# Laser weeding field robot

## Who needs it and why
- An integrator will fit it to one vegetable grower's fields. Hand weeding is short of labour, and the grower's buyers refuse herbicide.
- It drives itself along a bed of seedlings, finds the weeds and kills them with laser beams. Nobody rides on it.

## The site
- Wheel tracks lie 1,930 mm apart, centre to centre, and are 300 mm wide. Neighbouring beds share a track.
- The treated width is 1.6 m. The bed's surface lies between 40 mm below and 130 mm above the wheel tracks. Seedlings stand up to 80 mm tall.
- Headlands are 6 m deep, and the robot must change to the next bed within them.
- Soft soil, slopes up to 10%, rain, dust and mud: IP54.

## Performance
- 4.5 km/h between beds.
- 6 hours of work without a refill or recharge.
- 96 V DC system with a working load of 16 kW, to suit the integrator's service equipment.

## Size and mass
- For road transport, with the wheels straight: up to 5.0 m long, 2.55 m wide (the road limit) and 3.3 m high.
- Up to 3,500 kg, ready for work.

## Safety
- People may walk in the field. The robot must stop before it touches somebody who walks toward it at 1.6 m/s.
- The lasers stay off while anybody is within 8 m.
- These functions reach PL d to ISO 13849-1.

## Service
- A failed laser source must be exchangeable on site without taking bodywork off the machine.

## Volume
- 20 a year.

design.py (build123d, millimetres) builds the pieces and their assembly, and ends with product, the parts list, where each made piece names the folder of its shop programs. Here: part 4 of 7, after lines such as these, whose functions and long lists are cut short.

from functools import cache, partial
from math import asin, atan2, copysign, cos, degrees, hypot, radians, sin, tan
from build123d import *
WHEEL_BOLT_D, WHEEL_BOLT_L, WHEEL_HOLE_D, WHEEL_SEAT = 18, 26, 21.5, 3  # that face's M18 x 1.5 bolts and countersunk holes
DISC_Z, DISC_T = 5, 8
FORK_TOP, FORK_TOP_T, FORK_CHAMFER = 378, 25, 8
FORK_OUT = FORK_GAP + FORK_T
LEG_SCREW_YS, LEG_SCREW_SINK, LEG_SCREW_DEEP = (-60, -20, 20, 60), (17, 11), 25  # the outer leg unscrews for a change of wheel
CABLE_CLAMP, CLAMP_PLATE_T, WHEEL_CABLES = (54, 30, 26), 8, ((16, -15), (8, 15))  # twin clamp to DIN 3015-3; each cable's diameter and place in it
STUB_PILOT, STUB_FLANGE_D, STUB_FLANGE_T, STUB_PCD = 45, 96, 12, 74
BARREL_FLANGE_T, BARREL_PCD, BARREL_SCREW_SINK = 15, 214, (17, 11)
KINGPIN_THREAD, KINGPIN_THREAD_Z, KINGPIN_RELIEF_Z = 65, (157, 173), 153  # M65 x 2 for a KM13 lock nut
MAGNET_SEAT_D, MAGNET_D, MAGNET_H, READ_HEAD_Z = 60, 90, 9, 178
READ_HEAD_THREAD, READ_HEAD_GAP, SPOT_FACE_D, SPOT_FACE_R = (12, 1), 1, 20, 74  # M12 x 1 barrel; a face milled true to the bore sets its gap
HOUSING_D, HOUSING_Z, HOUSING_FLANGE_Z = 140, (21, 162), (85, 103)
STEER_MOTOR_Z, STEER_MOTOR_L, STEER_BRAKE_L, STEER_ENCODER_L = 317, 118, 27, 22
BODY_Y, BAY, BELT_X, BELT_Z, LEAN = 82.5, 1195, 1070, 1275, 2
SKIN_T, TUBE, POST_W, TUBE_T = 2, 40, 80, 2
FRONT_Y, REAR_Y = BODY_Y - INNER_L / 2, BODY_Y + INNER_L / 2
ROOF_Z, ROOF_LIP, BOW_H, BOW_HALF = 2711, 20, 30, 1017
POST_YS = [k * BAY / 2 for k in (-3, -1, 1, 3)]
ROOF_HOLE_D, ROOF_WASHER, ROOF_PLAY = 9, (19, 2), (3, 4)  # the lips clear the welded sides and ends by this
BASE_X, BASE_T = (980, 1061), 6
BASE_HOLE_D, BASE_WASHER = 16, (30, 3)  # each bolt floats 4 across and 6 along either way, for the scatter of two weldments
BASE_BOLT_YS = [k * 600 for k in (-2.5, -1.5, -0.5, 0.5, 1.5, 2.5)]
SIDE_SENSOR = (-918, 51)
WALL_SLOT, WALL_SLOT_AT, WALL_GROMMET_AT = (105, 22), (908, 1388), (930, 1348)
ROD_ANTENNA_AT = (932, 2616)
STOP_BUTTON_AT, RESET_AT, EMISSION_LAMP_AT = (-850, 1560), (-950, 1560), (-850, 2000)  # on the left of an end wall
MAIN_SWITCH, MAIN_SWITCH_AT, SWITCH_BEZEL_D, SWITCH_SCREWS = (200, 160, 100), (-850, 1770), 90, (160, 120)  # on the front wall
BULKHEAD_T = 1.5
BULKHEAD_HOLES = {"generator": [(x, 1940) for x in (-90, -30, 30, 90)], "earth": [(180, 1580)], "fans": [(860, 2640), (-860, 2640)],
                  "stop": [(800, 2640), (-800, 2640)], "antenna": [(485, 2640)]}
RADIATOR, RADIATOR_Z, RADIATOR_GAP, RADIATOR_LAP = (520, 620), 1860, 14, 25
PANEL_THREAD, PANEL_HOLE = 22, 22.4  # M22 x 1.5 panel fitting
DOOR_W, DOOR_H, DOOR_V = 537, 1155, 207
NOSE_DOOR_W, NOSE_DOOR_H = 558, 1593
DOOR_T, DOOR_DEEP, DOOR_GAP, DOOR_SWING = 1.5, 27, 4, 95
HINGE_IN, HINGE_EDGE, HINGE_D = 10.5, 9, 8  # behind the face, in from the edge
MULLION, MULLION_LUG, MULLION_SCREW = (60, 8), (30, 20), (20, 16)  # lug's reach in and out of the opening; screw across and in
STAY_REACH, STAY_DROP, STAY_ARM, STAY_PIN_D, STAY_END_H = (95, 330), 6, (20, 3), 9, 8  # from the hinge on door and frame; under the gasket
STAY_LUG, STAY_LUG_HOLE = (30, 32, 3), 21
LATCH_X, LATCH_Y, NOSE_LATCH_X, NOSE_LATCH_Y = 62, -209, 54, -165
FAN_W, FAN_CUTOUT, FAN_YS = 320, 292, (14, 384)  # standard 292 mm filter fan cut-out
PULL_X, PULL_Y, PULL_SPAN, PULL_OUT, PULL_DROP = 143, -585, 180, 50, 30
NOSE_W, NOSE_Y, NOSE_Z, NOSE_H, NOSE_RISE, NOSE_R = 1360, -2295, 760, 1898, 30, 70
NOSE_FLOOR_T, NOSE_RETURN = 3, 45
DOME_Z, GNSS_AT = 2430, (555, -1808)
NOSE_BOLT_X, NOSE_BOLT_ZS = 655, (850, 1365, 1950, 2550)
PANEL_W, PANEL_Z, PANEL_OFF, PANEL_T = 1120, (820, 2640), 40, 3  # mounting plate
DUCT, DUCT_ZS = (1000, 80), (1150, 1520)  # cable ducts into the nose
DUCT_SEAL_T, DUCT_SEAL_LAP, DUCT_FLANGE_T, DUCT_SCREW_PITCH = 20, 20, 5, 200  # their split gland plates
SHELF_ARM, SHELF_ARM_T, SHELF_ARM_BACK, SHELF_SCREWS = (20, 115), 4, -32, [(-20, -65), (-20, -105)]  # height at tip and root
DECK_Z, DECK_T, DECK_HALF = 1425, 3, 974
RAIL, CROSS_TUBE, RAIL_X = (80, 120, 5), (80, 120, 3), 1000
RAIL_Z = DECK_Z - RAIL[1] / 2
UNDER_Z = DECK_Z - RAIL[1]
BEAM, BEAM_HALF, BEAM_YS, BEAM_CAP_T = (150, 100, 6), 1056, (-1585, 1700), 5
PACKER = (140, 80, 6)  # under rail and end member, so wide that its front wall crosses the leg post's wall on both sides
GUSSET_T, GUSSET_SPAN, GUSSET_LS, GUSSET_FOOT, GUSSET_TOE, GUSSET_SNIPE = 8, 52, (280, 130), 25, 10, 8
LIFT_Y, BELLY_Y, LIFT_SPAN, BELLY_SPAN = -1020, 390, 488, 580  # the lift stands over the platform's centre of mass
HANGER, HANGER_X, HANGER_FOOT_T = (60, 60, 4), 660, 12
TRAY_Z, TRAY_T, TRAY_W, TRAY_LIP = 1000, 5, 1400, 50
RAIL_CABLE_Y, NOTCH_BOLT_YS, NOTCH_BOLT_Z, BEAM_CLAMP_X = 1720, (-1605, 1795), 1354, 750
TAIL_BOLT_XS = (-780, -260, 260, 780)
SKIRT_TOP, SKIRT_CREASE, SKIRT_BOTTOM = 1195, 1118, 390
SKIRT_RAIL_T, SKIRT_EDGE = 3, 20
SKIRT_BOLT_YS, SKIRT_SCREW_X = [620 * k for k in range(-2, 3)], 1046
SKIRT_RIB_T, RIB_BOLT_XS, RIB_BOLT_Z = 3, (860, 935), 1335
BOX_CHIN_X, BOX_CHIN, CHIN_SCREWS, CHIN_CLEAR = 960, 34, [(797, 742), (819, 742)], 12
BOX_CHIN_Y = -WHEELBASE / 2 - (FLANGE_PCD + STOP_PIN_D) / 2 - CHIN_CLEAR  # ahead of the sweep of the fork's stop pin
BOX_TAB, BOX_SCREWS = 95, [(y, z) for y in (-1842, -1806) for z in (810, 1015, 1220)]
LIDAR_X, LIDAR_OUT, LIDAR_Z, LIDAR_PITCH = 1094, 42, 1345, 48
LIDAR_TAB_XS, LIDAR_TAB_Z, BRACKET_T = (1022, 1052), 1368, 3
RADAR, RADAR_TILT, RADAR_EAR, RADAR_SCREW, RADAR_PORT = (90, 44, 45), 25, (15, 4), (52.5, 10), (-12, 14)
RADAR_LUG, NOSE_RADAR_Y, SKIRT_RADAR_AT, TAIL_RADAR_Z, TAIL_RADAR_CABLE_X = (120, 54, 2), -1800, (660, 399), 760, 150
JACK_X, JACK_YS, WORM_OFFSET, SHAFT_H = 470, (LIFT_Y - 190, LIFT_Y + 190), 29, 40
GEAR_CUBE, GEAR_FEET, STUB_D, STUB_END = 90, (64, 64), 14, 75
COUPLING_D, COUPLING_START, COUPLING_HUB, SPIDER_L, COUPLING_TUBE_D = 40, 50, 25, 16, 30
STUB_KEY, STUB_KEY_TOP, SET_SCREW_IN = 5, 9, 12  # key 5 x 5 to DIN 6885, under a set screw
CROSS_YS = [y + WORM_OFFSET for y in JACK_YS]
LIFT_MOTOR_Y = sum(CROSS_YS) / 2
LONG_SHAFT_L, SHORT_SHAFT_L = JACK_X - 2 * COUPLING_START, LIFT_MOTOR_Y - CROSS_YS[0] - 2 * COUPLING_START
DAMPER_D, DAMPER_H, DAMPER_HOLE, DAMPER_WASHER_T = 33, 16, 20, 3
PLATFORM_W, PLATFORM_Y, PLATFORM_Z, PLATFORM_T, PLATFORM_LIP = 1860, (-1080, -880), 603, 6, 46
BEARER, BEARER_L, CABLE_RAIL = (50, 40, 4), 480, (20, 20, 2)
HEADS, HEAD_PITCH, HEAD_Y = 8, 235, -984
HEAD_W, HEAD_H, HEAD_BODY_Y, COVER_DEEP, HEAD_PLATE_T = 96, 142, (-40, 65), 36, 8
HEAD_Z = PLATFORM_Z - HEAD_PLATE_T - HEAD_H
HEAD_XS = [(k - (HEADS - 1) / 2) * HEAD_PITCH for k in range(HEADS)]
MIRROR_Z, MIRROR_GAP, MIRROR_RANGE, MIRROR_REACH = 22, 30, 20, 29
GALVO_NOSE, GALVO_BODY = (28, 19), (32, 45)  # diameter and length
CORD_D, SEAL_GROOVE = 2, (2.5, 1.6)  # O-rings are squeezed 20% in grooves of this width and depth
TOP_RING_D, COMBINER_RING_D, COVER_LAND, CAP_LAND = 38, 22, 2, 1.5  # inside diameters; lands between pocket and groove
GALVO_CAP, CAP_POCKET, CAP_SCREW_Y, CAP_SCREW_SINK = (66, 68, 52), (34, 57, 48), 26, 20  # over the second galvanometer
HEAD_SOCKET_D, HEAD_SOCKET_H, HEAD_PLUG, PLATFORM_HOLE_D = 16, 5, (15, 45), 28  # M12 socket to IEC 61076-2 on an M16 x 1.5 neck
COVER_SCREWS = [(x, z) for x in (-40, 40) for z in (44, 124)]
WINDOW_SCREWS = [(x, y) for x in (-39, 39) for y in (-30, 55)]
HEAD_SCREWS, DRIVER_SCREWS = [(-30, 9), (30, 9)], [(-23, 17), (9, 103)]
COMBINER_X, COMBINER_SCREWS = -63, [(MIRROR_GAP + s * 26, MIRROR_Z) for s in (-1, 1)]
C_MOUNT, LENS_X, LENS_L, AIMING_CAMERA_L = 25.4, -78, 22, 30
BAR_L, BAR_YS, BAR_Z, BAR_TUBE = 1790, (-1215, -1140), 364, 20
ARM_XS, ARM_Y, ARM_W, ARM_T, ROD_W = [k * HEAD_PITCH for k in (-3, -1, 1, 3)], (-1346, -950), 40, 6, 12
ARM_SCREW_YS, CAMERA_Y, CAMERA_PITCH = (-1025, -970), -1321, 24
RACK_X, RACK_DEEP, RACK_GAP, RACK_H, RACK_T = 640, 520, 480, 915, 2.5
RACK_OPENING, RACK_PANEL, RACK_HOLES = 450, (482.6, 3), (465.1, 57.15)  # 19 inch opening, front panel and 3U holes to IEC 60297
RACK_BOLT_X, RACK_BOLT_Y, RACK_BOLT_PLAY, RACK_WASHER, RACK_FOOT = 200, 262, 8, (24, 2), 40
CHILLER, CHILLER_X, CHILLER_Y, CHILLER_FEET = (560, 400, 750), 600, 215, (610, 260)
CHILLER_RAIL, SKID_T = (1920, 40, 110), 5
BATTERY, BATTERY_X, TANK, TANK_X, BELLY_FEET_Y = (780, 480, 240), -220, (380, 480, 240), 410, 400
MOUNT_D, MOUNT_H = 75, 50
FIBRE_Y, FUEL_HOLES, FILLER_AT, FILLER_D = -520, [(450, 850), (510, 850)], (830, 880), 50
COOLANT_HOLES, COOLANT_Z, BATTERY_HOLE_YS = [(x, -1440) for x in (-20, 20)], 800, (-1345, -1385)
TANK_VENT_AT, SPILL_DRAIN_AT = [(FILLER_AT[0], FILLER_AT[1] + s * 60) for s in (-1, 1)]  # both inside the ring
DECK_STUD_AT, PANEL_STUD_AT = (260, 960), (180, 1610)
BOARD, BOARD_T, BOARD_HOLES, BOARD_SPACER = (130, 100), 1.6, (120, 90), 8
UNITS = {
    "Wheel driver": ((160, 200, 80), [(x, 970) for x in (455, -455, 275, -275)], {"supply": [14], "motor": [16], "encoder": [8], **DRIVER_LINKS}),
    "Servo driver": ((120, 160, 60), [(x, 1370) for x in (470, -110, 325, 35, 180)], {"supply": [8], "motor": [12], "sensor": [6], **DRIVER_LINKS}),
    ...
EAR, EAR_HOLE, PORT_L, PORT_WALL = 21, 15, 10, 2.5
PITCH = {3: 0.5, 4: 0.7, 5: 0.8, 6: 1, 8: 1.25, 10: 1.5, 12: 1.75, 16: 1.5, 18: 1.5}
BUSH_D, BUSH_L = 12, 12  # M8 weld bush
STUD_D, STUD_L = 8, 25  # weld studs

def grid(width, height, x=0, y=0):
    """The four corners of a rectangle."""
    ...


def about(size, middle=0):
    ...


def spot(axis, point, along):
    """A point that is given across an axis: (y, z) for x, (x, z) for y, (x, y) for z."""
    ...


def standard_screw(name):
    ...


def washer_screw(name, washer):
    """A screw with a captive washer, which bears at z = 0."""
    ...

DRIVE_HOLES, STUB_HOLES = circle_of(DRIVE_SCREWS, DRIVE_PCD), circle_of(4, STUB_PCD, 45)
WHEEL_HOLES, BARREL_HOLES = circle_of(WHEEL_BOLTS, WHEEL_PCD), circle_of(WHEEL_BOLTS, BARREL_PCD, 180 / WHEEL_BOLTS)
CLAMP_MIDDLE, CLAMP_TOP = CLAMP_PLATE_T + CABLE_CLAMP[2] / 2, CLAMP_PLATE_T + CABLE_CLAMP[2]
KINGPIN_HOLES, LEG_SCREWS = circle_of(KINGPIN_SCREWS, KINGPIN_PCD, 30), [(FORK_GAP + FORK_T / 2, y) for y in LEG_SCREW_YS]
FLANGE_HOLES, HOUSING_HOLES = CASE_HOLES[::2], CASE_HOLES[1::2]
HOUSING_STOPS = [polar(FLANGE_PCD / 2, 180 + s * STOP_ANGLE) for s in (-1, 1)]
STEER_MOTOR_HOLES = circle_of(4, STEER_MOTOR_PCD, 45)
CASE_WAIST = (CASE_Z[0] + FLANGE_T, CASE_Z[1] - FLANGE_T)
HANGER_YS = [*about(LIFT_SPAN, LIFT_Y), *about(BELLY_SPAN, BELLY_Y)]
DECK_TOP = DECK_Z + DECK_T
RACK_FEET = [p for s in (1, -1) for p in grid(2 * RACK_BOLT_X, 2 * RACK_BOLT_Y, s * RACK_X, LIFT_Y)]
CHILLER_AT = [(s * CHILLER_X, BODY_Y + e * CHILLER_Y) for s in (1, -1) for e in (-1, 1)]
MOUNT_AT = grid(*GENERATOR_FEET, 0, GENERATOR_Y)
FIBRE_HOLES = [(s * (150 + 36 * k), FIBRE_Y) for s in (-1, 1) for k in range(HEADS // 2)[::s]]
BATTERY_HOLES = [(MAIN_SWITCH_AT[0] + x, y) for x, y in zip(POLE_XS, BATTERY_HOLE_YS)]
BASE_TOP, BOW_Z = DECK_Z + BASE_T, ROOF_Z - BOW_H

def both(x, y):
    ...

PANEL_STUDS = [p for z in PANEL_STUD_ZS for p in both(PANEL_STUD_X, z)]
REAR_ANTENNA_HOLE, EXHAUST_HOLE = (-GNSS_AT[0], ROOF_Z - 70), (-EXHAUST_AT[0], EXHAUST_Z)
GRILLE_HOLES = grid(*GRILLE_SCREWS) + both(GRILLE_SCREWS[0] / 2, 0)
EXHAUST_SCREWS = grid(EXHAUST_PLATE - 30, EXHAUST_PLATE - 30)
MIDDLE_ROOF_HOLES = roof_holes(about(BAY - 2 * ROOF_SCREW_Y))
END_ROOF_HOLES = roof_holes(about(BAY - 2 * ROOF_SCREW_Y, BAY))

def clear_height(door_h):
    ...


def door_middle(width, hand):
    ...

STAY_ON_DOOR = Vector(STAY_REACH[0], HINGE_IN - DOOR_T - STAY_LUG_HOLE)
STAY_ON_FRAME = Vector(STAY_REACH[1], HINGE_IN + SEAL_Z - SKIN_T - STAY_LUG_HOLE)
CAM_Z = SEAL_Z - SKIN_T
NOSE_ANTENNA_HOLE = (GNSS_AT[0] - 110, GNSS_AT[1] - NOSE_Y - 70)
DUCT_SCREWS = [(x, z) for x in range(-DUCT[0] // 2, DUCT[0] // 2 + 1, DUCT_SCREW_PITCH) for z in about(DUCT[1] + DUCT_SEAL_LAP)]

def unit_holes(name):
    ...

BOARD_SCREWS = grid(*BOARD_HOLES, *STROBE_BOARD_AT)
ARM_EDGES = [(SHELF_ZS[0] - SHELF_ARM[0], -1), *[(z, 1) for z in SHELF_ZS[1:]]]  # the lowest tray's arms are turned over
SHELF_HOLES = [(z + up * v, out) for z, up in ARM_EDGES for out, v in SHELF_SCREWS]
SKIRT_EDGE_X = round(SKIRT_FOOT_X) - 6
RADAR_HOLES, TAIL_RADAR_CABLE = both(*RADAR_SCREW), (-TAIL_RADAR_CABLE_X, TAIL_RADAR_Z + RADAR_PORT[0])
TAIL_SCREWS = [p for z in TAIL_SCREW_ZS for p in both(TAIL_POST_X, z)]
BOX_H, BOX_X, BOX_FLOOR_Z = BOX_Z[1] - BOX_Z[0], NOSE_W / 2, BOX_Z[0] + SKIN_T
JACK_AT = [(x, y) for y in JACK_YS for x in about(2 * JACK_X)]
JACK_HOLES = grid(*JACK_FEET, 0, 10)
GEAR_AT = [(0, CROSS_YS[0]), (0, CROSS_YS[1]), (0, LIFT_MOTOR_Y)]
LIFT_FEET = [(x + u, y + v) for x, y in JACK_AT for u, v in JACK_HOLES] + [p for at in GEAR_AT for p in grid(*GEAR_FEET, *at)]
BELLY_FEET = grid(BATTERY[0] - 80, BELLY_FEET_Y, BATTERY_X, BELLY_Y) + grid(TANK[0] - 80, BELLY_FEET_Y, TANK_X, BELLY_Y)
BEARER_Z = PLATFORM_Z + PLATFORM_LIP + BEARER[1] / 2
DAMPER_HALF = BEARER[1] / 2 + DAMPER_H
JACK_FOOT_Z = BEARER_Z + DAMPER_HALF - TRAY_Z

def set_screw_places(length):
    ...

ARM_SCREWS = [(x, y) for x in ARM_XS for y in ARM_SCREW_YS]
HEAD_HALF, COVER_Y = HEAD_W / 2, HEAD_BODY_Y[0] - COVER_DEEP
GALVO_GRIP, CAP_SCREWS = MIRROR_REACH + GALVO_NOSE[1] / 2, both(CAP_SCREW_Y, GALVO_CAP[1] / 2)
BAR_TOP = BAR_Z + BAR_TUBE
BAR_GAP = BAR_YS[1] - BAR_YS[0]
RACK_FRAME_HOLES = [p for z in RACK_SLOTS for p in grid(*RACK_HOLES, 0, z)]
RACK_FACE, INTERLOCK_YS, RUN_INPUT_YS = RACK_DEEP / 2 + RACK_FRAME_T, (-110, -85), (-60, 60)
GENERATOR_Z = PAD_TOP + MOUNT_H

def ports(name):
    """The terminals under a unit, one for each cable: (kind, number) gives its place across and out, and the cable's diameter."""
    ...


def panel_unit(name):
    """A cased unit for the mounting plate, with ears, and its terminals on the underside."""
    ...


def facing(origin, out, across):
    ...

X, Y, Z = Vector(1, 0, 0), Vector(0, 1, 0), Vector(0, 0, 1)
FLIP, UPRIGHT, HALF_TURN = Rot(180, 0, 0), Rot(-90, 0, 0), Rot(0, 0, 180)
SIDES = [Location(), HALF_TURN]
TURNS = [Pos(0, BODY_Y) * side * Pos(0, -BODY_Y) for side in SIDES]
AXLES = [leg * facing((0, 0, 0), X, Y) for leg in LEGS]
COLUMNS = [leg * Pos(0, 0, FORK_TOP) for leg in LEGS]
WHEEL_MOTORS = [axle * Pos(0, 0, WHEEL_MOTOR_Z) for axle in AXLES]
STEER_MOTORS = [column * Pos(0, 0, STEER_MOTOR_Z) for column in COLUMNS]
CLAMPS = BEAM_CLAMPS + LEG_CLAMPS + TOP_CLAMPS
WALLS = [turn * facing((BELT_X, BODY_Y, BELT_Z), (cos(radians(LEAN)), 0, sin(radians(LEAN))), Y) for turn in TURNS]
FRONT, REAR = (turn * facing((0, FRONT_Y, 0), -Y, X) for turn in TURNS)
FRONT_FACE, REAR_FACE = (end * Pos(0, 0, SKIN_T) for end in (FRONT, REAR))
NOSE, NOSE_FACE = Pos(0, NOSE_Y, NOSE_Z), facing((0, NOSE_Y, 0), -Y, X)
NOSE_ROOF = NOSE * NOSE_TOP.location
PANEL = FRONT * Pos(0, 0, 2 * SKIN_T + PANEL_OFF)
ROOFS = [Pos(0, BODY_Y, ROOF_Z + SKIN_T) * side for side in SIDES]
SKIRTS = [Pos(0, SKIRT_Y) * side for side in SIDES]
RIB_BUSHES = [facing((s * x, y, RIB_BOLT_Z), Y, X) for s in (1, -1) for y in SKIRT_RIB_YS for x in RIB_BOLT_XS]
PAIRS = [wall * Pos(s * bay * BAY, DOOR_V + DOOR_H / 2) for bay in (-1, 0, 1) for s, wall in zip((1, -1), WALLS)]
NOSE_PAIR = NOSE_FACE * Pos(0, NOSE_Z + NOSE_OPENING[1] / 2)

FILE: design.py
DOORS = [(pair, hand, DOOR_W, DOOR_H) for pair in PAIRS for hand in (-1, 1)] + [(NOSE_PAIR, hand, NOSE_DOOR_W, NOSE_DOOR_H) for hand in (-1, 1)]
HINGES = [pair * Pos(hand * (width + DOOR_GAP / 2 - HINGE_EDGE), -height / 2, -HINGE_IN) * UPRIGHT for pair, hand, width, height in DOORS]
LATCHES = [pair * Pos(hand * LATCH_X, LATCH_Y) for pair, hand, *_ in DOORS[:-2]] + [NOSE_PAIR * Pos(hand * NOSE_LATCH_X, NOSE_LATCH_Y) for hand in (-1, 1)]
FANS = [pair * Pos(door_middle(width, hand), y) for pair, hand, width, _ in DOORS[4:-2] for y in FAN_YS]
PULLS = [NOSE_PAIR * Pos(hand * PULL_X, PULL_Y) for hand in (-1, 1)]
MULLIONS = [(pair * Pos(0, 0, CAM_Z), height) for pair, _, _, height in DOORS[::2]]
MULLION_ENDS = [at * side * Pos(0, clear_height(height) / 2) for at, height in MULLIONS for side in SIDES]
HINGE_ENDS = [at for hinge, door in zip(HINGES, DOORS) for at in (hinge, hinge * Pos(0, 0, door[3]) * FLIP)]
DOOR_CORNERS = [NOSE_PAIR * Pos(at) for hand in (-1, 1) for at in grid(NOSE_DOOR_W - 2 * DOOR_T, NOSE_DOOR_H - 2 * DOOR_T, door_middle(NOSE_DOOR_W, hand))]


def stay_places(end, up, along):
    return [pair * facing((hand * (width + DOOR_GAP / 2 - HINGE_EDGE - end.X), clear_height(height) / 2 - STAY_DROP, end.Y - HINGE_IN), up, along(hand))
            for pair, hand, width, height in DOORS]


STAY_SLIDERS, STAY_PIVOTS = stay_places(STAY_ON_FRAME, Y, lambda hand: X), stay_places(STAY_ON_DOOR, -Y, lambda hand: -X)
STAY_ARMS = stay_places(STAY_ON_DOOR, Y, lambda hand: (hand * (STAY_ON_DOOR - STAY_ON_FRAME).X, 0, (STAY_ON_FRAME - STAY_ON_DOOR).Y))

ROD_ANTENNAS = [FRONT_FACE * Pos(at) for at in both(*ROD_ANTENNA_AT)]
STOP_BUTTONS = [*[REAR_FACE * Pos(at) for at in both(*STOP_BUTTON_AT)], FRONT_FACE * Pos(STOP_BUTTON_AT)]
EMISSION_LAMPS = [end * Pos(EMISSION_LAMP_AT) for end in (FRONT_FACE, REAR_FACE)]
RESET_SWITCH, ISOLATOR, GRILLE = FRONT_FACE * Pos(RESET_AT), FRONT * Pos(MAIN_SWITCH_AT), REAR_FACE * Pos(0, RADIATOR_Z)
RADARS = [*[skirt * facing((SKIRT_EDGE_X - SKIRT_EDGE / 2 - RADAR_LUG[2], y, SKIRT_RADAR_AT[1]), -X, -Y) for skirt in SKIRTS for y in about(2 * SKIRT_RADAR_AT[0])],
          facing((0, NOSE_RADAR_Y, NOSE_Z - NOSE_FLOOR_T - RADAR_LUG[1] / 2), -Y, X), REAR_FACE * Pos(0, TAIL_RADAR_Z)]
DUCTS = [FRONT_FACE * Pos(0, z) for z in DUCT_ZS]
BULKHEAD_Y = BODY_Y + POST_YS[2]
BULKHEAD = facing((0, BULKHEAD_Y, 0), -Y, X)
BULKHEAD_GROMMETS = [BULKHEAD * Pos(*at, BULKHEAD_T) for row in BULKHEAD_HOLES.values() for at in row]
SIDE_SENSORS = [wall * Pos(s * (SIDE_SENSOR[0] - BODY_Y), SIDE_SENSOR[1]) for s, wall in zip((1, -1), WALLS)]
DOME = NOSE_FACE * Pos(0, DOME_Z)
LIDARS = [end * Pos(s * LIDAR_X, LIDAR_Z, LIDAR_OUT) * UPRIGHT for end in (FRONT_FACE, REAR_FACE) for s in (1, -1)]
GROMMETS = [*[end * Pos(at) for end in (FRONT_FACE, REAR_FACE) for at in both(*WALL_GROMMET_AT)], REAR_FACE * Pos(REAR_ANTENNA_HOLE),
            NOSE_ROOF * Pos(*NOSE_ANTENNA_HOLE, SKIN_T),
            *[end * Pos(*at, -RAIL[0]) * FLIP for end in (FRONT, REAR) for at in both(*WALL_GROMMET_AT)],
            *[facing((x + e * RAIL[0] / 2, RAIL_CABLE_Y, WALL_GROMMET_AT[1]), e * X, Y) for x in (RAIL_X, -RAIL_X) for e in (1, -1)],
            REAR_FACE * Pos(TAIL_RADAR_CABLE)]
ANTENNAS = [NOSE_ROOF * Pos(GNSS_AT[0], GNSS_AT[1] - NOSE_Y, SKIN_T), Pos(GNSS_AT[0], REAR_Y - 160, ROOF_Z + SKIN_T)]

PACKER_X = RAIL_X + (RAIL[0] - PACKER[0]) / 2  # flush with the rail's outer face
LONG_GUSSETS, SHORT_GUSSETS = ([facing((s * x, BEAM_YS[1] + e * BEAM[0] / 2, UNDER_Z - BEAM[1]), e * X, e * Y) for s in (1, -1) for x in about(GUSSET_SPAN, RAIL_X)]
                               for e in (-1, 1))
HANGERS = [Pos(x, y, TRAY_Z) for y in HANGER_YS for x in about(2 * HANGER_X)]
TRAY = Pos(0, 0, TRAY_Z)
JACKS = [TRAY * Pos(at) for at in JACK_AT]
BEVELS = [TRAY * Pos(at) * side for at, side in zip(GEAR_AT, SIDES)]
LIFT_MOTOR = TRAY * Pos(0, LIFT_MOTOR_Y)
LONG_SHAFTS = [TRAY * facing((x + COUPLING_START, y, SHAFT_H), X, Y) for y in CROSS_YS for x in (-JACK_X, 0)]
SHORT_SHAFTS = [TRAY * facing((0, y + COUPLING_START, SHAFT_H), Y, -X) for y in (CROSS_YS[0], LIFT_MOTOR_Y)]
PLATFORM = Pos(0, 0, PLATFORM_Z)
CABLE_RAIL_Y, CABLE_RAIL_Z = LIFT_Y - (BEARER_L - CABLE_RAIL[0]) / 2, BEARER_Z + (BEARER[1] + CABLE_RAIL[1]) / 2
DAMPERS = [Pos(*at, BEARER_Z) * turn for turn in (Location(), FLIP) for at in JACK_AT]
HEAD_AT = [Pos(x, HEAD_Y, HEAD_Z) for x in HEAD_XS]
COVERS = [head * facing((0, HEAD_BODY_Y[0], 0), -Y, X) for head in HEAD_AT]
CAPS = [head * facing((HEAD_HALF, 0, 0), X, Y) for head in HEAD_AT]
HEAD_SOCKETS = [head * Pos(0, MIRROR_GAP, HEAD_H + HEAD_PLATE_T) for head in HEAD_AT]
IN_GROOVE = Pos(0, 0, SEAL_GROOVE[1] / 2)
FIRST_GALVOS = [head * Pos(0, MIRROR_GAP, MIRROR_Z) * Rot(0, 0, -45) for head in HEAD_AT]
SECOND_GALVOS = [head * facing((0, 0, MIRROR_Z), X, Y) * Rot(0, 0, 45) for head in HEAD_AT]

RACKS = [Pos(s * RACK_X, LIFT_Y, DECK_TOP) * side for s, side in zip((1, -1), SIDES)]
RACK_SIDES = [rack * side * Pos(0, RACK_GAP / 2) for rack in RACKS for side in SIDES]
RACK_FRAMES = [rack * side * facing((RACK_DEEP / 2, 0, 0), X, Y) for rack in RACKS for side in SIDES]
CHILLERS = [Pos(x, y, DECK_TOP + CHILLER_RAIL[2]) * SIDES[x < 0] for x, y in CHILLER_AT]
EXHAUST_PLATE_AT = REAR * Pos(*EXHAUST_HOLE, -SKIN_T)
EARTH_STUDS = [Pos(*DECK_STUD_AT, DECK_TOP), PANEL * Pos(PANEL_STUD_AT)]
LENSES = [head * facing((LENS_X, MIRROR_GAP, MIRROR_Z), -X, Y) for head in HEAD_AT]
DECK_GROMMETS = [(Pos(*at, DECK_TOP), f"{deck} deck-1")
                 for deck, row in (("Front", COOLANT_HOLES + BATTERY_HOLES), ("Middle", FIBRE_HOLES), ("Rear", FUEL_HOLES)) for at in row]
PANEL_Y = PANEL.position.Y
TRAY_ARMS = [facing((x, PANEL_Y, z), -up * X, -Y) for z, up in ARM_EDGES for x in about(PANEL_W + SHELF_ARM_T)]


def socket(name, kind, number=0, unit=0):
    """The cable's diameter at a terminal of a unit, and its place."""
    ((_, height, _), places, _), (x, out, d) = UNITS[name], ports(name)[kind, number]
    return d, Vector(places[unit][0] + x, PANEL_Y - out, places[unit][1] - height / 2 - PORT_L)


HOSE_D, DRAIN = socket("Cabinet cooler", "drain")
HOSE_GROMMETS = [*[FRONT_FACE * Pos(x, COOLANT_Z, SKIN_T) for x, _ in COOLANT_HOLES], Pos(DRAIN.X, DRAIN.Y, NOSE_Z)]


def seats(frames, points, z, turn=Location()):
    """Where screws bear: their shanks point down the frame's z, or as turned."""
    return [frame * Pos(*point, z) * turn for frame in frames for point in points]


O = [Location()]
NOSE_BOLTS = [p for z in NOSE_BOLT_ZS for p in both(NOSE_BOLT_X, z)]
SCREWS = {
    "Kingpin screw": ("ISO4762 M12x40", seats(COLUMNS, KINGPIN_HOLES, -FORK_TOP_T, FLIP)),
    "Housing screw": ("ISO4762 M12x30", seats(COLUMNS, HOUSING_HOLES, CASE_WAIST[0])),
    "Housing stop screw": ("ISO4762 M12x16", seats(COLUMNS, HOUSING_STOPS, HOUSING_FLANGE_Z[0], FLIP)),
    "Leg bolt": ("ISO4762 M12x40", seats(COLUMNS, FLANGE_HOLES, CASE_WAIST[1], FLIP)),
    "Outer leg screw": ("ISO4762 M10x35", seats(COLUMNS, LEG_SCREWS, -LEG_SCREW_SINK[1])),
    "Barrel screw": ("ISO4762 M10x25", seats(AXLES, BARREL_HOLES, DISC_Z - BARREL_SCREW_SINK[1])),
    "Clamp screw": ("ISO4762 M8x30", seats(CLAMPS, [(0, 0)], CLAMP_TOP - 3)),
    "Steering motor screw": ("ISO4762 M6x20", seats(STEER_MOTORS, STEER_MOTOR_HOLES, 8)),
    "Wheel drive screw": ("ISO4762 M10x55", seats(WHEEL_MOTORS, DRIVE_HOLES, -10, FLIP)),
    "Stub screw": ("ISO4762 M10x30", seats(AXLES, STUB_HOLES, FORK_OUT + STUB_FLANGE_T)),
    "Cabinet bolt": ("ISO4017 M8x20", seats(TURNS, [(RAIL_X, BODY_Y + y) for y in BASE_BOLT_YS], BASE_TOP)),
    "Roof screw": ("TAPPING 4.8x13", seats(ROOFS[:1], MIDDLE_ROOF_HOLES, 0) + seats(ROOFS, END_ROOF_HOLES, 0)),
    "Mullion screw": ("ISO4762 M6x16", seats(MULLION_ENDS, both(MULLION_SCREW[0], -MULLION_SCREW[1]), MULLION[1])),
    "Stay screw": ("ISO4762 M6x10", seats(STAY_PIVOTS + STAY_SLIDERS, [(0, 0)], STAY_END_H + STAY_LUG[2])),
    "Grille screw": ("TAPPING 4.8x13", seats([GRILLE], GRILLE_HOLES, SKIN_T)),
    "Exhaust screw": ("TAPPING 4.8x13", seats([EXHAUST_PLATE_AT], EXHAUST_SCREWS, 2 * SKIN_T)),
    "Chin screw": ("TAPPING 4.8x13", [facing((s * x, BOX_CHIN_Y - SKIN_T, z), -Y, X) for s in (1, -1) for x, z in CHIN_SCREWS]),
    "Notch bolt": ("ISO4017 M8x12", [facing((s * (RAIL_X + RAIL[0] / 2), y, NOTCH_BOLT_Z), s * X, Y) for s in (1, -1) for y in NOTCH_BOLT_YS]),
    "Latch screw": ("ISO4762 M5x12", seats(LATCHES, [(0, 0)], CAM_Z - 4, FLIP)),
    "Pull screw": ("ISO4762 M6x16", seats(PULLS, [(x, 0) for x in about(PULL_SPAN)], -DOOR_T, FLIP)),
    "Nose bolt": ("ISO4017 M8x16", seats([FRONT], NOSE_BOLTS[:2], SKIN_T, FLIP) + seats([FRONT], NOSE_BOLTS[4:], 0, FLIP)),
    "Nose frame bolt": ("ISO4762 M8x20", seats([FRONT], NOSE_BOLTS[2:4], -RAIL[2], FLIP)),
    "Tail bolt": ("ISO4017 M8x12", seats([REAR_FACE], [(x, RAIL_Z) for x in TAIL_BOLT_XS], 0)),
    "Skirt rail bolt": ("ISO4017 M8x12", seats(SKIRTS, [(RAIL_X, y) for y in SKIRT_BOLT_YS], UNDER_Z - SKIRT_RAIL_T, FLIP)),
    "Skirt bolt": ("ISO4017 M6x16", seats(SKIRTS, [(SKIRT_SCREW_X, y) for y in SKIRT_BOLT_YS], SKIRT_TOP - SKIN_T, FLIP)),
    "Rib bolt": ("ISO4017 M8x12", [at * Pos(0, 0, SKIRT_RIB_T) for at in RIB_BUSHES]),
    "Tail screw": ("TAPPING 4.8x13", seats([REAR_FACE], TAIL_SCREWS, 0)),
    "Corner box screw": ("TAPPING 4.8x13", [facing((s * (BOX_X - SKIN_T), y, z), -s * X, Y) for s in (1, -1) for y, z in BOX_SCREWS]),
    "Lidar bracket screw": ("TAPPING 4.8x13", seats([FRONT_FACE, REAR_FACE], [(s * x, LIDAR_TAB_Z) for s in (1, -1) for x in LIDAR_TAB_XS], BRACKET_T)),
    "Lidar screw": ("ISO4762 M4x10", seats(LIDARS, [(x, 0) for x in about(LIDAR_PITCH)], -BRACKET_T, FLIP)),
    "Tray bolt": ("ISO4017 M12x20", seats(HANGERS, [(0, 0)], -TRAY_T, FLIP)),
    "Lift screw": ("ISO4762 M8x20", seats([TRAY], LIFT_FEET, -TRAY_T, FLIP)),
    "Belly screw": ("ISO4762 M8x20", seats([TRAY], BELLY_FEET, -TRAY_T, FLIP)),
    "Shaft set screw": ("ISO4026 M5x10", [shaft * Pos(0, STUB_KEY_TOP + 10, z) * UPRIGHT
                                          for shafts, length in ((LONG_SHAFTS, LONG_SHAFT_L), (SHORT_SHAFTS, SHORT_SHAFT_L))
                                          for shaft in shafts for _, z in set_screw_places(length)]),
    "Damper screw": ("ISO4017 M10x90", seats(DAMPERS[4:], [(0, 0)], DAMPER_HALF + DAMPER_WASHER_T)),
    "Head screw": ("ISO4762 M8x30", seats(HEAD_AT, HEAD_SCREWS, HEAD_H + HEAD_PLATE_T + PLATFORM_T)),
    "Cover screw": ("ISO4762 M4x40", seats(COVERS, COVER_SCREWS, COVER_DEEP - 4.5)),
    "Galvo cap screw": ("ISO4762 M4x40", seats(CAPS, CAP_SCREWS, GALVO_CAP[2] - CAP_SCREW_SINK)),

    "Window screw": ("ISO4762 M4x16", seats(HEAD_AT, WINDOW_SCREWS, -HEAD_PLATE_T, FLIP)),
    "Driver screw": ("ISO4762 M4x12", seats(COVERS, DRIVER_SCREWS, 4)),
    "Combiner screw": ("ISO4762 M4x12", [head * facing((-HEAD_HALF - 5, y, z), -X, Y) for head in HEAD_AT for y, z in COMBINER_SCREWS]),
    "Galvo set screw": ("ISO4026 M5x25", [head * at for head in HEAD_AT for at in (facing((GALVO_NOSE[0] / 2 + 25, MIRROR_GAP, MIRROR_Z + GALVO_GRIP), X, Y),
                                                                                      facing((GALVO_GRIP, -GALVO_NOSE[0] / 2 - 25, MIRROR_Z), -Y, X))]),
    "Arm screw": ("ISO4762 M6x12", seats([PLATFORM], ARM_SCREWS, PLATFORM_T)),
    "Lamp screw": ("ISO4762 M5x12", seats(O, [(x, y) for x in HEAD_XS for y in BAR_YS], BAR_TOP - TUBE_T, FLIP)),
    "Camera screw": ("ISO4762 M5x12", seats([PLATFORM], [(x, y) for x in ARM_XS for y in about(CAMERA_PITCH, CAMERA_Y)], 0)),
    "Rack bolt": ("ISO4017 M8x16", seats(O, RACK_FEET, DECK_TOP + RACK_T)),
    "Rack screw": ("ISO4762 M6x12", [rack * facing((RACK_FACE + RACK_PANEL[1], y, z), X, Y) for rack in RACKS for y, z in RACK_FRAME_HOLES]),
    "Chiller screw": ("ISO4017 M8x20", seats(CHILLERS, grid(*CHILLER_FEET)[2:], SKID_T)),
    "Generator bolt": ("ISO4017 M12x25", seats(O, MOUNT_AT, GENERATOR_Z + 10)),
    "Unit screw": ("ISO4762 M4x8", seats([PANEL], [p for name in UNITS for p in unit_holes(name)], 3)),
    "Board screw": ("ISO4762 M3x16", seats([PANEL], BOARD_SCREWS, BOARD_SPACER + BOARD_T)),
    "Duct screw": ("TAPPING 4.8x13", seats(DUCTS, DUCT_SCREWS, -DUCT_FLANGE_T, FLIP)),
    "Cable tray screw": ("ISO4762 M5x10", [PANEL * facing((s * (PANEL_W / 2 + SHELF_ARM_T), *at), s * X, Y) for at in SHELF_HOLES for s in (1, -1)]),
    "Main switch screw": ("ISO4762 M6x12", seats([ISOLATOR], grid(*SWITCH_SCREWS), SKIN_T)),
    "Radar screw": ("TAPPING 4.8x13", seats(RADARS, RADAR_HOLES, RADAR_EAR[1])),
}
CAPTIVE_WASHERS = {"Cabinet bolt": BASE_WASHER, "Rack bolt": RACK_WASHER, "Roof screw": ROOF_WASHER}
UNLOCKED = [name for name, (size, _) in SCREWS.items() if "TAPPING" in size] + ["Chiller screw", "Skirt bolt", "Window screw"]
PATCHED = ["Unit screw", "Main switch screw"]  # liquid thread lock would crack the plastic housings
NUTS = seats(CHILLERS, grid(*CHILLER_FEET)[2:], -RACK_T, FLIP) + seats([FRONT_FACE], PANEL_STUDS, SKIN_T)
KEEPERS = seats(CHILLERS, grid(*CHILLER_FEET)[:2], 0)
SKIRT_NUTS = seats(SKIRTS, [(SKIRT_SCREW_X, y) for y in SKIRT_BOLT_YS], SKIRT_TOP + SKIRT_RAIL_T)

# The frame's tubes are too thin to tap, so bushes are welded in flush: each with the tube that it sits in
BUSHES = [*[(at * Pos(0, 0, -BASE_T), f"Side rail-{k // 6 + 1}") for k, at in enumerate(SCREWS["Cabinet bolt"][1])],
          *[(at * Pos(0, 0, -SKIRT_RAIL_T), f"Side rail-{k // 5 + 1}") for k, at in enumerate(SCREWS["Skirt rail bolt"][1])],
          *[(at * Pos(0, 0, -SKIN_T), "End member-2") for at in SCREWS["Tail bolt"][1]],
          *[(at, ("Rack member-2", "Cross member-1", "Generator member-1")[k // 2 % 3]) for k, at in enumerate(RIB_BUSHES)],
          *[(Pos(*at, DECK_TOP), f"Rack member-{k % 2 + 1}") for k, at in enumerate(RACK_FEET)],
          *[(at, f"Side rail-{k // 2 + 1}") for k, at in enumerate(SCREWS["Notch bolt"][1])]]
PANEL_NUTS = (seats([*ROD_ANTENNAS, *STOP_BUTTONS, *SIDE_SENSORS, RESET_SWITCH, *EMISSION_LAMPS, DOME], [(0, 0)], -SKIN_T, FLIP)
              + seats(O, [TANK_VENT_AT], DECK_Z, FLIP))


def title(name):
    """Screws are locked, but for tapping screws, those with lock nuts and those beside the optics' window."""
    lock = "nylon patch" if name in PATCHED else "thread lock"
    return f"{name}, {lock}" if name in SCREWS and name not in UNLOCKED else name


def screws(name):
    size, places = SCREWS[name]
    screw = washer_screw(size, CAPTIVE_WASHERS[name]) if name in CAPTIVE_WASHERS else standard_screw(size)
    return [place * screw for place in places]


def units(name):
    return [PANEL * Pos(at) * panel_unit(name) for at in UNITS[name][1]]


# ---------------------------------------------------------------- what the pieces are

WHITE, ORANGE, DARK, GREY, BLACK = "#f0f2f4 paint", "#f04e14 paint", "#4f5256 paint", "#b4bbc1 paint", "#17181a paint"
YELLOW, ZINC, STEEL = "#c8921e paint", "zinc steel", "steel"
S235, S355, DC01, C45, AL = "mild steel S235", "structural steel S355", "steel DC01", "steel C45", "aluminium 6061-T6"
STAINLESS, IRON = "stainless steel 304", "ductile iron"


def made(material, finish, *names, folder=None):
    return {name: {"folder": folder or name.lower().replace(" ", "_"), "material": material, "finish": finish} for name in names}


def bought(name, finish, material, grams=None, threads=None):
    return {"bought": name, "finish": finish, "material": material, **({"grams": grams} if grams else {}), **({"threads": threads} if threads else {})}


def thread(d, span, at=((0, 0),), axis="z", male=False, pitch=None):
    return [{"male": male, "d": d, "pitch": pitch or PITCH[d], "from": spot(axis, p, span[0]), "to": spot(axis, p, span[1])} for p in at]


def neck(length=14):
    return thread(PANEL_THREAD, (0, -length), male=True, pitch=1.5)


STEERING_MOTOR = "servo motor 1 kW 96 V 3000 rpm 3.2 N m, 80 mm flange, with 4 N m brake and encoder"
STEERING_REDUCER = "planetary reducer 150:1, 400 N m, 640 N m peak, hollow output 55 mm with two keyways"
WHEEL_MOTOR = "servo motor 4 kW 96 V 3000 rpm 12.7 N m, IP67, with 20 N m brake and encoder"
WHEEL_GEARBOX = "planetary gearbox 70:1, 900 N m, 50 mm shaft with two keys"
WHEEL = "lug tyre 650 x 190, 12 ply, mounted on a steel rim 14 x 6, 1500 kg at 10 km/h"
HUB_BALLS, STUB_ROLLERS = "ball bearing 61828", "sealed spherical roller bearing 22207, 35x72x28"
STAY = "friction door stay with end stop, its slider pressed by disc springs to hold 200 N"
JACK = "worm screw jack 10 kN, lead screw Tr30x6 in a bronze nut, 6:1, self-locking, with stop collars and end switches"
BEVEL = "bevel gearbox 2:1, 20 N m, three shaft ends"
LIFT_SERVO = "geared servo motor 750 W 96 V, 3:1, 6.5 N m at 1000 rpm, with brake and absolute encoder"
GALVO = "galvanometer scanner motor 0.02 N m with position encoder and %s mirror for a 10 mm beam"
LATCH, PULL, DOME_CAMERA = "quarter-turn swing handle latch 135 mm with lock", "tubular door pull 180 mm", "turret camera 4 MP, PoE 6 W, IP67"
CONNECTING_SHAFT = "connecting shaft %g mm with two flexible jaw couplings size 19, 17 N m, keyed bores 14 mm"

PIECES = {
    **made(S355, BLACK, "Side rail", "End member", "Rack member", "Cross member", "Generator member", "Front head plate", "Rear head plate", "Packer",
           "Leg post", "Hanger", "Hanger foot", "Long gusset", "Short gusset"),
    **made(S355, BLACK, "Generator pad", folder="hanger_foot"),
    **made(S355, WHITE, "Axle beam", "Beam cap"),
    **made(S235, BLACK, "Front deck", "Middle deck", "Rear deck", "Lift tray", "Belly tray", "Lamp bar tube", "Lamp bar rod", "Camera arm", "Tail post",
           "Chiller rail", "Tie bracket", "Spill ring", "Spill drain"),
    **made(S355, GREY, "Fork top", "Inner fork leg", "Outer fork leg", "Fork stop pin"),
    **made(IRON, GREY, "Bearing housing", "Gear case"),
    **made(IRON, YELLOW, "Hub barrel"),
    **made(C45, YELLOW, "Spindle"),
    **made(IRON, BLACK, "Hub"),
    **made("alloy steel 42CrMo4", "blackened steel", "Kingpin"),
    **made("alloy steel 42CrMo4", ZINC, "Stub axle"),
    **made(S235, WHITE, "Base bar", "Cabinet post", "Sill", "Header", "Roof bow", "Nose jamb", "Nose header", "Nose fixing bar", "Mullion",
           "Nose mullion", "Mullion lug", "Stay lug", "Door corner"),
    **made(S235, GREY, "Rack runner", "Rack frame"),
    **made(S235, DARK, "Skirt rib", "Radar lug"),
    **made(S235, WHITE, "Nose radar lug", folder="radar_lug"),
    **made(DC01, WHITE, "Front side panel", "Middle side panel", "Rear side panel", "Front wall", "Rear wall", "Middle roof", "End roof", "Seal frame",
           "Left louvre door", "Right louvre door", "Left fan door", "Right fan door", "Left nose door", "Right nose door", "Nose shell", "Nose roof",
           "Nose floor", "Nose seal frame", "Nose back", "Mounting plate", "Tail panel", "Right lidar bracket", "Left lidar bracket", "Bulkhead",
           "Radiator grille", "Slot frame"),
    **made(DC01, ORANGE, "Skirt rail", "Corner box", "Corner box lid", "Right box floor", "Left box floor"),
    **made(DC01, DARK, "Skirt"),
    **made(DC01, GREY, "Rack side"),
    **made(S235, "#d5d8da paint", "Skirt edge"),
    **made(STAINLESS, "stainless steel", "Exhaust pipe", "Exhaust plate"),
    **made("foam", "black foam", "Door gasket", "Nose gasket", "Mullion gasket", "Nose mullion gasket", "Radiator gasket"),
    **made("aluminium 5052-H32", "aluminium", "Cable tray", "Tray arm"),
    **made("aluminium 5052-H32", BLACK, "Platform"),
    **made("aluminium 6063-T6", BLACK, "Bearer", "Cable rail"),
    **made(AL, "black anodised aluminium", "Head body", "Galvo cap"),
    **made(AL, "#b4142a anodised aluminium", "Head cover"),
    **made(AL, "aluminium", "Head top plate", "Window plate"),
    **made("FR4", "green", "Strobe board"),

    "Kingpin key": bought("parallel key DIN 6885 A 16x10x56", STEEL, C45),
    "Kingpin nut": bought("shaft nut KM13 M65x2", STEEL, C45, threads=thread(KINGPIN_THREAD, (0, 12), pitch=2)),
    "Tab washer": bought("tab lock washer MB13", STEEL, DC01),
    "Kingpin bearing cone": bought("cone of taper roller bearing 32014", STEEL, "bearing steel 100Cr6", 560),
    "Kingpin bearing cup": bought("cup of taper roller bearing 32014", STEEL, "bearing steel 100Cr6", 280),
    "Hub bearing inner ring": bought(HUB_BALLS, STEEL, "bearing steel 100Cr6", 480),
    "Hub bearing outer ring": bought(HUB_BALLS, STEEL, "bearing steel 100Cr6", 370),
    "Stub bearing inner ring": bought(STUB_ROLLERS, STEEL, "bearing steel 100Cr6", 300),
    "Stub bearing outer ring": bought(STUB_ROLLERS, STEEL, "bearing steel 100Cr6", 220),
    "Hub circlip": {**bought("flat wire circlip SW 140, 4 x 2.5", "blackened steel", "spring steel"), "flexible": True},
    "Wheel bolt": bought("wheel bolt M18x1.5 with cone seat, class 10.9", ZINC, "bolt steel 23MnB4",
                         threads=thread(WHEEL_BOLT_D, (-5, -WHEEL_BOLT_L), male=True)),
    "Kingpin seal": bought("radial shaft seal 110x130x12 NBR", "black rubber", "rubber NBR", 75),
    "Hub seal": bought("cassette shaft seal 150x175x10 NBR", "black rubber", "rubber NBR", 130),
    "Tie-down pin": bought("grooved pin ISO 8740 20x120", "stainless steel", STAINLESS),
    "Encoder ring": bought("magnet ring 60x90x9 for an absolute encoder", "blackened steel", "stainless steel 430", 240),
    "Encoder read head": bought("absolute encoder read head M12x1, 24 V, CANopen", "black plastic", STAINLESS, 50,
                                thread(READ_HEAD_THREAD[0], (-SPOT_FACE_R, -MAGNET_D / 2 - READ_HEAD_GAP), [(0, READ_HEAD_Z)], "x", True, READ_HEAD_THREAD[1])),
    "Steering reducer": bought(STEERING_REDUCER, GREY, STEEL, 9500, thread(6, (STEER_MOTOR_Z, STEER_MOTOR_Z - 16), STEER_MOTOR_HOLES)),
    "Steering reducer output": bought(STEERING_REDUCER, STEEL, STEEL, 2200),
    "Steering reducer input": bought(STEERING_REDUCER, STEEL, STEEL, 250),
    "Steering stator": bought(STEERING_MOTOR, BLACK, "aluminium", 2100),
    "Steering rotor": bought(STEERING_MOTOR, STEEL, STEEL, 900),
    "Steering brake": bought(STEERING_MOTOR, "blackened steel", STEEL, 700),
    "Steering encoder": bought(STEERING_MOTOR, "black plastic", "PA6-GF30", 150),
    "Motor plug": bought("keyed hybrid plug M23 with quarter-turn lock", "chrome", "zinc", 120),
    "Clamp plate": bought("weld plate with M8 thread for a twin clamp", GREY, S235, threads=thread(8, (0, CLAMP_PLATE_T))),
    "Cable clamp": bought("twin clamp DIN 3015-3 for cables of 16 and 8 mm", "black plastic", "PA6", 45),
    "Wheel gearbox": bought(WHEEL_GEARBOX, DARK, STEEL, 8500),
    "Wheel gearbox output": bought(WHEEL_GEARBOX, STEEL, STEEL, 3000),
    "Wheel gearbox input": bought(WHEEL_GEARBOX, STEEL, STEEL, 400),
    "Wheel stator": bought(WHEEL_MOTOR, DARK, "aluminium", 7500),
    "Wheel rotor": bought(WHEEL_MOTOR, STEEL, STEEL, 3300),
    "Wheel brake": bought(WHEEL_MOTOR, YELLOW, STEEL, 1900),
    "Wheel encoder": bought(WHEEL_MOTOR, YELLOW, "aluminium", 400),
    "Rim": bought(WHEEL, WHITE, STEEL, 11000),
    "Tyre": bought(WHEEL, "#2e2c2a rubber", "rubber NR", 19000),

    "Filter fan": bought("snap-in filter fan 320 mm, 550 m3/h, 24 V 60 W, IP54", "#7d848c plastic", "ASA", 1900),
    "Hinge barrel": bought("weld-on hinge barrel 8x15x40", WHITE, S235),
    "Hinge pin": bought("knurled push-in hinge pin 8x54 with grip head", "stainless steel", STAINLESS),
    "Lower hinge bush": bought("flanged plain bush 8x10, flange 16x2", "white plastic", "acetal (POM)"),
    "Upper hinge bush": bought("flanged plain bush 8x10, flange 16x1", "white plastic", "acetal (POM)"),
    "Hinge shim": bought("pack of four shim washers 8.2x16x0.5", "stainless steel", STAINLESS),
    "Stay arm": bought(STAY, "stainless steel", STAINLESS, 150),
    "Stay pivot": bought(STAY, "stainless steel", STAINLESS, 15, thread(6, (STAY_END_H, -2))),
    "Stay friction slider": bought(STAY, "stainless steel", STAINLESS, 25, thread(6, (STAY_END_H, -2))),
    "Panel stud": bought("projection weld stud M8 x 25", ZINC, S235, threads=thread(STUD_D, (0, STUD_L - SKIN_T), male=True)),
    "Locating pin": bought("projection weld pin 8 x 25", ZINC, S235),
    "Keeper": bought("headed weld stud 10 x 12", BLACK, S235),
    "Latch body": bought(LATCH, BLACK, "zinc", 130, neck()),
    "Latch handle": bought(LATCH, BLACK, "zinc", 110, thread(5, (CAM_Z - 3.9, CAM_Z + 12))),
    "Latch cam": bought("ramped latch cam 50 mm with 8 mm square", ZINC, "zinc"),
    "Latch nut": bought("panel nut M22x1.5", ZINC, STEEL, threads=thread(PANEL_THREAD, (0, 5), pitch=1.5)),
    "Panel nut": bought("panel nut M22x1.5", ZINC, STEEL, threads=thread(PANEL_THREAD, (0, 5), pitch=1.5)),
    "Lock nut": {"bought": "ISO7040 M8", "finish": ZINC},
    "Pull bar": bought(PULL, "#e8eaec paint", "aluminium", 60),
    "Pull end": bought(PULL, "black plastic", "PA6-GF30", 45, thread(6, (0, 18))),
    "Lidar": bought("dome lidar, 24 V 6.5 W, IP67", "#8d949b paint", "aluminium", 265, thread(4, (0, 10), [(x, 0) for x in about(LIDAR_PITCH)])),
    "Dome camera": bought(DOME_CAMERA, WHITE, "aluminium", 350, neck()),
    "Dome camera eye": bought(DOME_CAMERA, "black plastic", "PC", 200),
    "Rod antenna": bought("4G and 900 MHz rod antenna on a wall foot", "#c3c7cb plastic", "ASA", 260, neck()),
    "Satellite antenna": bought("RTK GNSS antenna 152 mm on a 250 N magnet foot, 5 V", "#ece6dc plastic", "ASA", 750),
    "Side sensor": bought("ultrasonic sensor M22, 24 V 1 W", "black plastic", "PBT-GF30", 40, neck()),
    "Emergency stop button": bought("emergency stop button 22 mm, 2 NC contacts, 24 V 3 A", "red plastic", "PA6", 70, neck(40)),
    "Reset switch": bought("key switch 22 mm with spring return, 1 NO contact, 24 V", "black plastic", "PA6", 70, neck(40)),
    "Emission lamp": bought("LED warning lamp 22 mm, amber, 24 V 2 W, IP65", "#f0a010 plastic", "PC", 80, neck(40)),
    "Main switch": bought("rotary load-break switch, 4 poles, 120 V DC 315 A, lockable, front IP65", "red plastic", "PBT-GF30", 2800,
                          thread(6, (0, -14), grid(*SWITCH_SCREWS))),
    "Safety radar": bought("outdoor safety radar sensor PL d, field 120 x 60 degrees, range 9 m, CANopen Safety, 24 V 3 W, IP67", "black plastic", "PBT-GF30", 280),
    **dict.fromkeys(("Floor duct seal", "Cabinet duct seal"),
                    bought("split cable gland plate 1040 x 120 with gasket and clamping inserts, strain relief to EN 62444, IP65", "black plastic", "PA6-GF30", 1500)),
    "Grommet": bought("slit membrane grommet 20 mm for cables of 3 to 7 mm", "black rubber", "rubber EPDM"),
    "Platform grommet": bought("open grommet 26 mm", "black rubber", "rubber EPDM"),
    **dict.fromkeys(("Deck grommet", "Bulkhead grommet"),
                    bought("grommet 26 mm with a membrane pierced for each cable, IP54", "black rubber", "rubber EPDM")),
    "Hose grommet": bought("membrane grommet 20 mm for a 12 mm hose", "black rubber", "rubber EPDM"),
    "Post grommet": bought("slit rubber bung 60 mm with a 27 mm bore", "black rubber", "rubber EPDM"),
    "Weld bush": bought("threaded weld bush M8, 12 x 12", STEEL, S235, threads=thread(8, (0, BUSH_L))),
    "Earth stud": bought("earthing weld stud M8 x 20 with nut and washers", ZINC, S235),
    "Deck filler": bought("fuel filler for a 38 mm hose, with vented locking cap", "aluminium", "aluminium", 220, thread(FILLER_D, (0, -16), male=True, pitch=1.5)),
    "Tank vent": bought("fuel tank vent M22 with flame screen, for a 16 mm hose", "aluminium", "aluminium", 90, neck()),
    "Filler nut": bought("panel nut M50x1.5", ZINC, STEEL, threads=thread(FILLER_D, (0, 6), pitch=1.5)),
    "Skirt nut": {"bought": "ISO7040 M6", "finish": ZINC},

    "Jack housing": bought(JACK, "#3c5a8c paint", "cast iron", 4200, thread(8, (0, 18), JACK_HOLES)),
    "Jack worm": bought(JACK, STEEL, STEEL, 330),
    "Jack spindle": bought(JACK, STEEL, STEEL, 2600, thread(10, (JACK_FOOT_Z, JACK_FOOT_Z + 24))),
    "Bevel gearbox": bought(BEVEL, "#3c5a8c paint", "aluminium", 1600, thread(8, (0, 18), grid(*GEAR_FEET))),
    "Bevel gearbox output": bought(BEVEL, STEEL, STEEL, 380),
    "Bevel gearbox input": bought(BEVEL, STEEL, STEEL, 140),
    "Lift motor": bought(LIFT_SERVO, BLACK, "aluminium", 5600, thread(8, (0, 18), grid(*GEAR_FEET))),
    "Lift motor shaft": bought(LIFT_SERVO, STEEL, STEEL, 580),
    **{name: bought(CONNECTING_SHAFT % length, "aluminium", "aluminium", grams, thread(5, (STUB_KEY_TOP, COUPLING_D / 2), set_screw_places(length), "y"))
       for name, length, grams in (("Long lift shaft", LONG_SHAFT_L, 560), ("Short lift shaft", SHORT_SHAFT_L, 220))},
    "Damper": bought("half of a two-piece rubber compression mount 33 mm with steel sleeve, 400 N/mm", "black rubber", "rubber NR", 35),
    "Damper washer": bought("snubbing washer 10.5x36x3", ZINC, S235),
    "Generator mount": bought("rubber-metal mount 75x50 M12", "black rubber", "rubber NR", 420,
                              thread(12, (0, 18), male=True) + thread(12, (-MOUNT_H, 18 - MOUNT_H))),
    "Window": bought("protective window 76.2x3, fused silica, coated for 450 nm", "clear", "glass", 30),
    "Window O-ring": {"bought": "ORING 72x2"},
    "Top plate O-ring": {"bought": f"ORING {TOP_RING_D}x{CORD_D}"},
    "Combiner O-ring": {"bought": f"ORING {COMBINER_RING_D}x{CORD_D}"},
    "Cover O-ring": bought("O-ring of 2 mm cord, 380 round", "black rubber", "rubber NBR"),
    "Cap O-ring": bought("O-ring of 2 mm cord, 187 round", "black rubber", "rubber NBR"),
    "Head socket": bought("hybrid panel socket M12, Y-coded, 6 A and Ethernet, M16x1.5 neck with seal and lead, IP67", "chrome", "brass C360", 25,
                          thread(HEAD_SOCKET_D, (0, -HEAD_PLATE_T), male=True) + thread(12, (HEAD_SOCKET_H, HEAD_SOCKET_H + 10), male=True, pitch=1)),
    "Head plug": bought("moulded hybrid plug M12, Y-coded, with coupling nut, IP67", "black plastic", "PA6", 20, thread(12, (0, 12), pitch=1)),
    "First galvanometer": bought(GALVO % "X", "blackened steel", STEEL, 220),
    "First mirror": bought(GALVO % "X", "chrome", STEEL, 25),
    "Second galvanometer": bought(GALVO % "Y", "blackened steel", STEEL, 220),
    "Second mirror": bought(GALVO % "Y", "chrome", STEEL, 27),
    "Galvo driver": bought("two-axis galvanometer servo driver, 24 V 3 A, Ethernet", "green", "FR4", 110),
    "Beam combiner": bought("fibre collimator with 630 mm lens and dichroic cube, 250 W at 450 nm", "black anodised aluminium", "aluminium", 380,
                            thread(C_MOUNT, (LENS_X, LENS_X + 6), [(MIRROR_GAP, MIRROR_Z)], "x", pitch=0.794)),
    "Aiming lens": bought("C-mount lens 25 mm f/4 with 450 nm blocking filter, IP65", "black anodised aluminium", "aluminium", 45,
                          [t for span in ((0, -4), (LENS_L, LENS_L + 4)) for t in thread(C_MOUNT, span, male=True, pitch=0.794)]),
    "Aiming camera": bought("C-mount camera 2.35 MP, GigE, PoE 3 W, IP65", "black anodised aluminium", "aluminium", 70, thread(C_MOUNT, (0, 6), pitch=0.794)),
    "Lamp": bought("LED strobe lamp 24 V 27 W, IP67", "#e4e7ea paint", "aluminium", 420, thread(5, (0, 12), [(0, y) for y in about(BAR_GAP)])),
    "Leading camera": bought("camera 2.35 MP with 8 mm lens, GigE, PoE 4 W, IP67", "#d4d7da paint", "aluminium", 190,
                             thread(5, (0, -10), [(0, y) for y in about(CAMERA_PITCH)])),

    "Battery": bought("LiFePO4 battery 96 V 105 Ah with BMS, thermistors, fuse and main switch, IP67", DARK, STEEL, 105000,
                      thread(8, (0, 18), grid(BATTERY[0] - 80, BELLY_FEET_Y))),
    "Fuel tank": bought("diesel tank 40 l with breather, filled", "aluminium", "aluminium", 42000, thread(8, (0, 18), grid(TANK[0] - 80, BELLY_FEET_Y))),
    "Laser converter": bought("DC-DC converter 96 V to 48 V, 4 kW, with four outputs fused at 25 A, 3U", "#9aa0a6 paint", STEEL, 14000),
    "Laser source": bought("fibre-coupled diode laser 235 W 450 nm, 48 V 19 A, water-cooled, with shutter and interlock, 3U", "#2b3f66 paint", STEEL, 25000),
    "Chiller": bought("water chiller 2 kW of cooling, 96 V 900 W, with pump, flow switch and run input, filled", "#dfe2e5 paint", STEEL, 52000),
    "Generator": bought("diesel generator 20 kW, 96 V DC, with alternator and CAN controller to IP54, fuel stop input, radiator with pusher fan and lagged silencer", "#2f6b46 paint", STEEL, 340000),
    "Exhaust bellows": bought("exhaust bellows 42 x 220 with a band clip at each end", "stainless steel", STAINLESS, 450),
    "Wheel driver": bought("servo drive 96 V, 60 A, 150 A peak, CANopen, STO, brake output", "aluminium", "aluminium", 3200),
    "Servo driver": bought("servo drive 96 V, 15 A, 40 A peak, CANopen, STO, brake output", "aluminium", "aluminium", 900),
    "Contactor": bought("DC contactor 120 V 400 A with mirror contact, coil 24 V 4 W", "black plastic", "PBT-GF30", 900),
    "Precharge unit": bought("precharge resistor 22 ohm 100 W with fuse and force-guided relay, coil 24 V", "aluminium", "aluminium", 600),
    "Main fuse box": bought("fuse and bus bar box 120 V with insulation monitor; fuses 355 A, 250 A, 40 A, 20 A and 4 x 16 A", "black plastic", "PBT-GF30", 3400),
    "Branch fuse box": bought("fuse and bus bar box 120 V; fuses 6 x 63 A and 5 x 20 A", "black plastic", "PBT-GF30", 3000),
    "Control fuse box": bought("fuse and terminal box 24 V 100 A, 13 circuits of 2 to 15 A", "black plastic", "PBT-GF30", 900),
    "Safety controller": bought("safety controller PL e category 4, 24 V 8 W, 20 inputs with test pulses, CANopen Safety, 10 safe outputs 2 A",
                                "#e2c21c plastic", "PC", 900),
    "Control converter": bought("DC-DC converter 96 V to 24 V, 2.4 kW", "aluminium", "aluminium", 2600),
    "Fan converter": bought("DC-DC converter 96 V to 24 V, 1.5 kW, with run input, soft start and 8 outputs fused at 7.5 A", "aluminium", "aluminium", 1800),
    "Vision computer": bought("edge GPU computer 24 V 75 W, two PoE ports, two 24 V head ports, laser and lamp triggers",
                              "black anodised aluminium", "aluminium", 3600),
    "Travel controller": bought("vehicle controller 24 V 10 W, CANopen and Ethernet", "black anodised aluminium", "aluminium", 900),
    "Satellite receiver": bought("dual-antenna RTK receiver with inertial unit, 24 V 5 W", "aluminium", "aluminium", 500),
    "Radio": bought("4G router with two-channel radio stop receiver, 24 V 8 W", "#3c5a8c paint", "aluminium", 450),
    "Network switch": bought("Ethernet switch, 24 ports with PoE, 24 V 60 W", "#3c5a8c paint", "aluminium", 1400),
    "Cabinet cooler": bought("air to water heat exchanger 600 W with fans and condensate tray, 24 V 30 W", "#dfe2e5 paint", "aluminium", 5500),
    "Board spacer": bought("spacer 3.2x6x8", "brass", "brass C360"),
    **{title(name): {"bought": size, "finish": ZINC} for name, (size, _) in SCREWS.items()},
    title("Cabinet bolt"): bought("hexagon screw M8x20 class 8.8 with captive washer 30x3", ZINC, "bolt steel 23MnB4", threads=thread(8, (0, BASE_WASHER[1] - 20), male=True)),
    title("Rack bolt"): bought("hexagon screw M8x16 class 8.8 with captive washer 24x2", ZINC, "bolt steel 23MnB4", threads=thread(8, (0, RACK_WASHER[1] - 16), male=True)),
    "Roof screw": bought("tapping screw 4.8x13 with captive sealing washer 19 mm", ZINC, "bolt steel 23MnB4",
                         threads=thread(4.8, (0, ROOF_WASHER[1] - 13), male=True, pitch=-1.6)),
}
PIECES["Kingpin"]["threads"] = thread(KINGPIN_THREAD, KINGPIN_THREAD_Z, male=True, pitch=2)


def fits(face, seats, pilots=(), lands=()):
    """Bearing seats, pilots and seal lands as (diameter, z, band), true to the face at (diameter, z) and to the first of them."""
    on_skin = lambda d, z, *_: [0, d / 2, z]
    kinds = ((seats, {"position": 0.04, "ra": 0.8}), (pilots, {"position": 0.05}), (lands, {"ra": 0.8}))
    return {"general": "ISO 2768-mK", "datums": [on_skin(*face), on_skin(*[*seats, *pilots][0])],
            "features": [{"at": on_skin(*at), "size": at[2], **more} for group, more in kinds for at in group]}
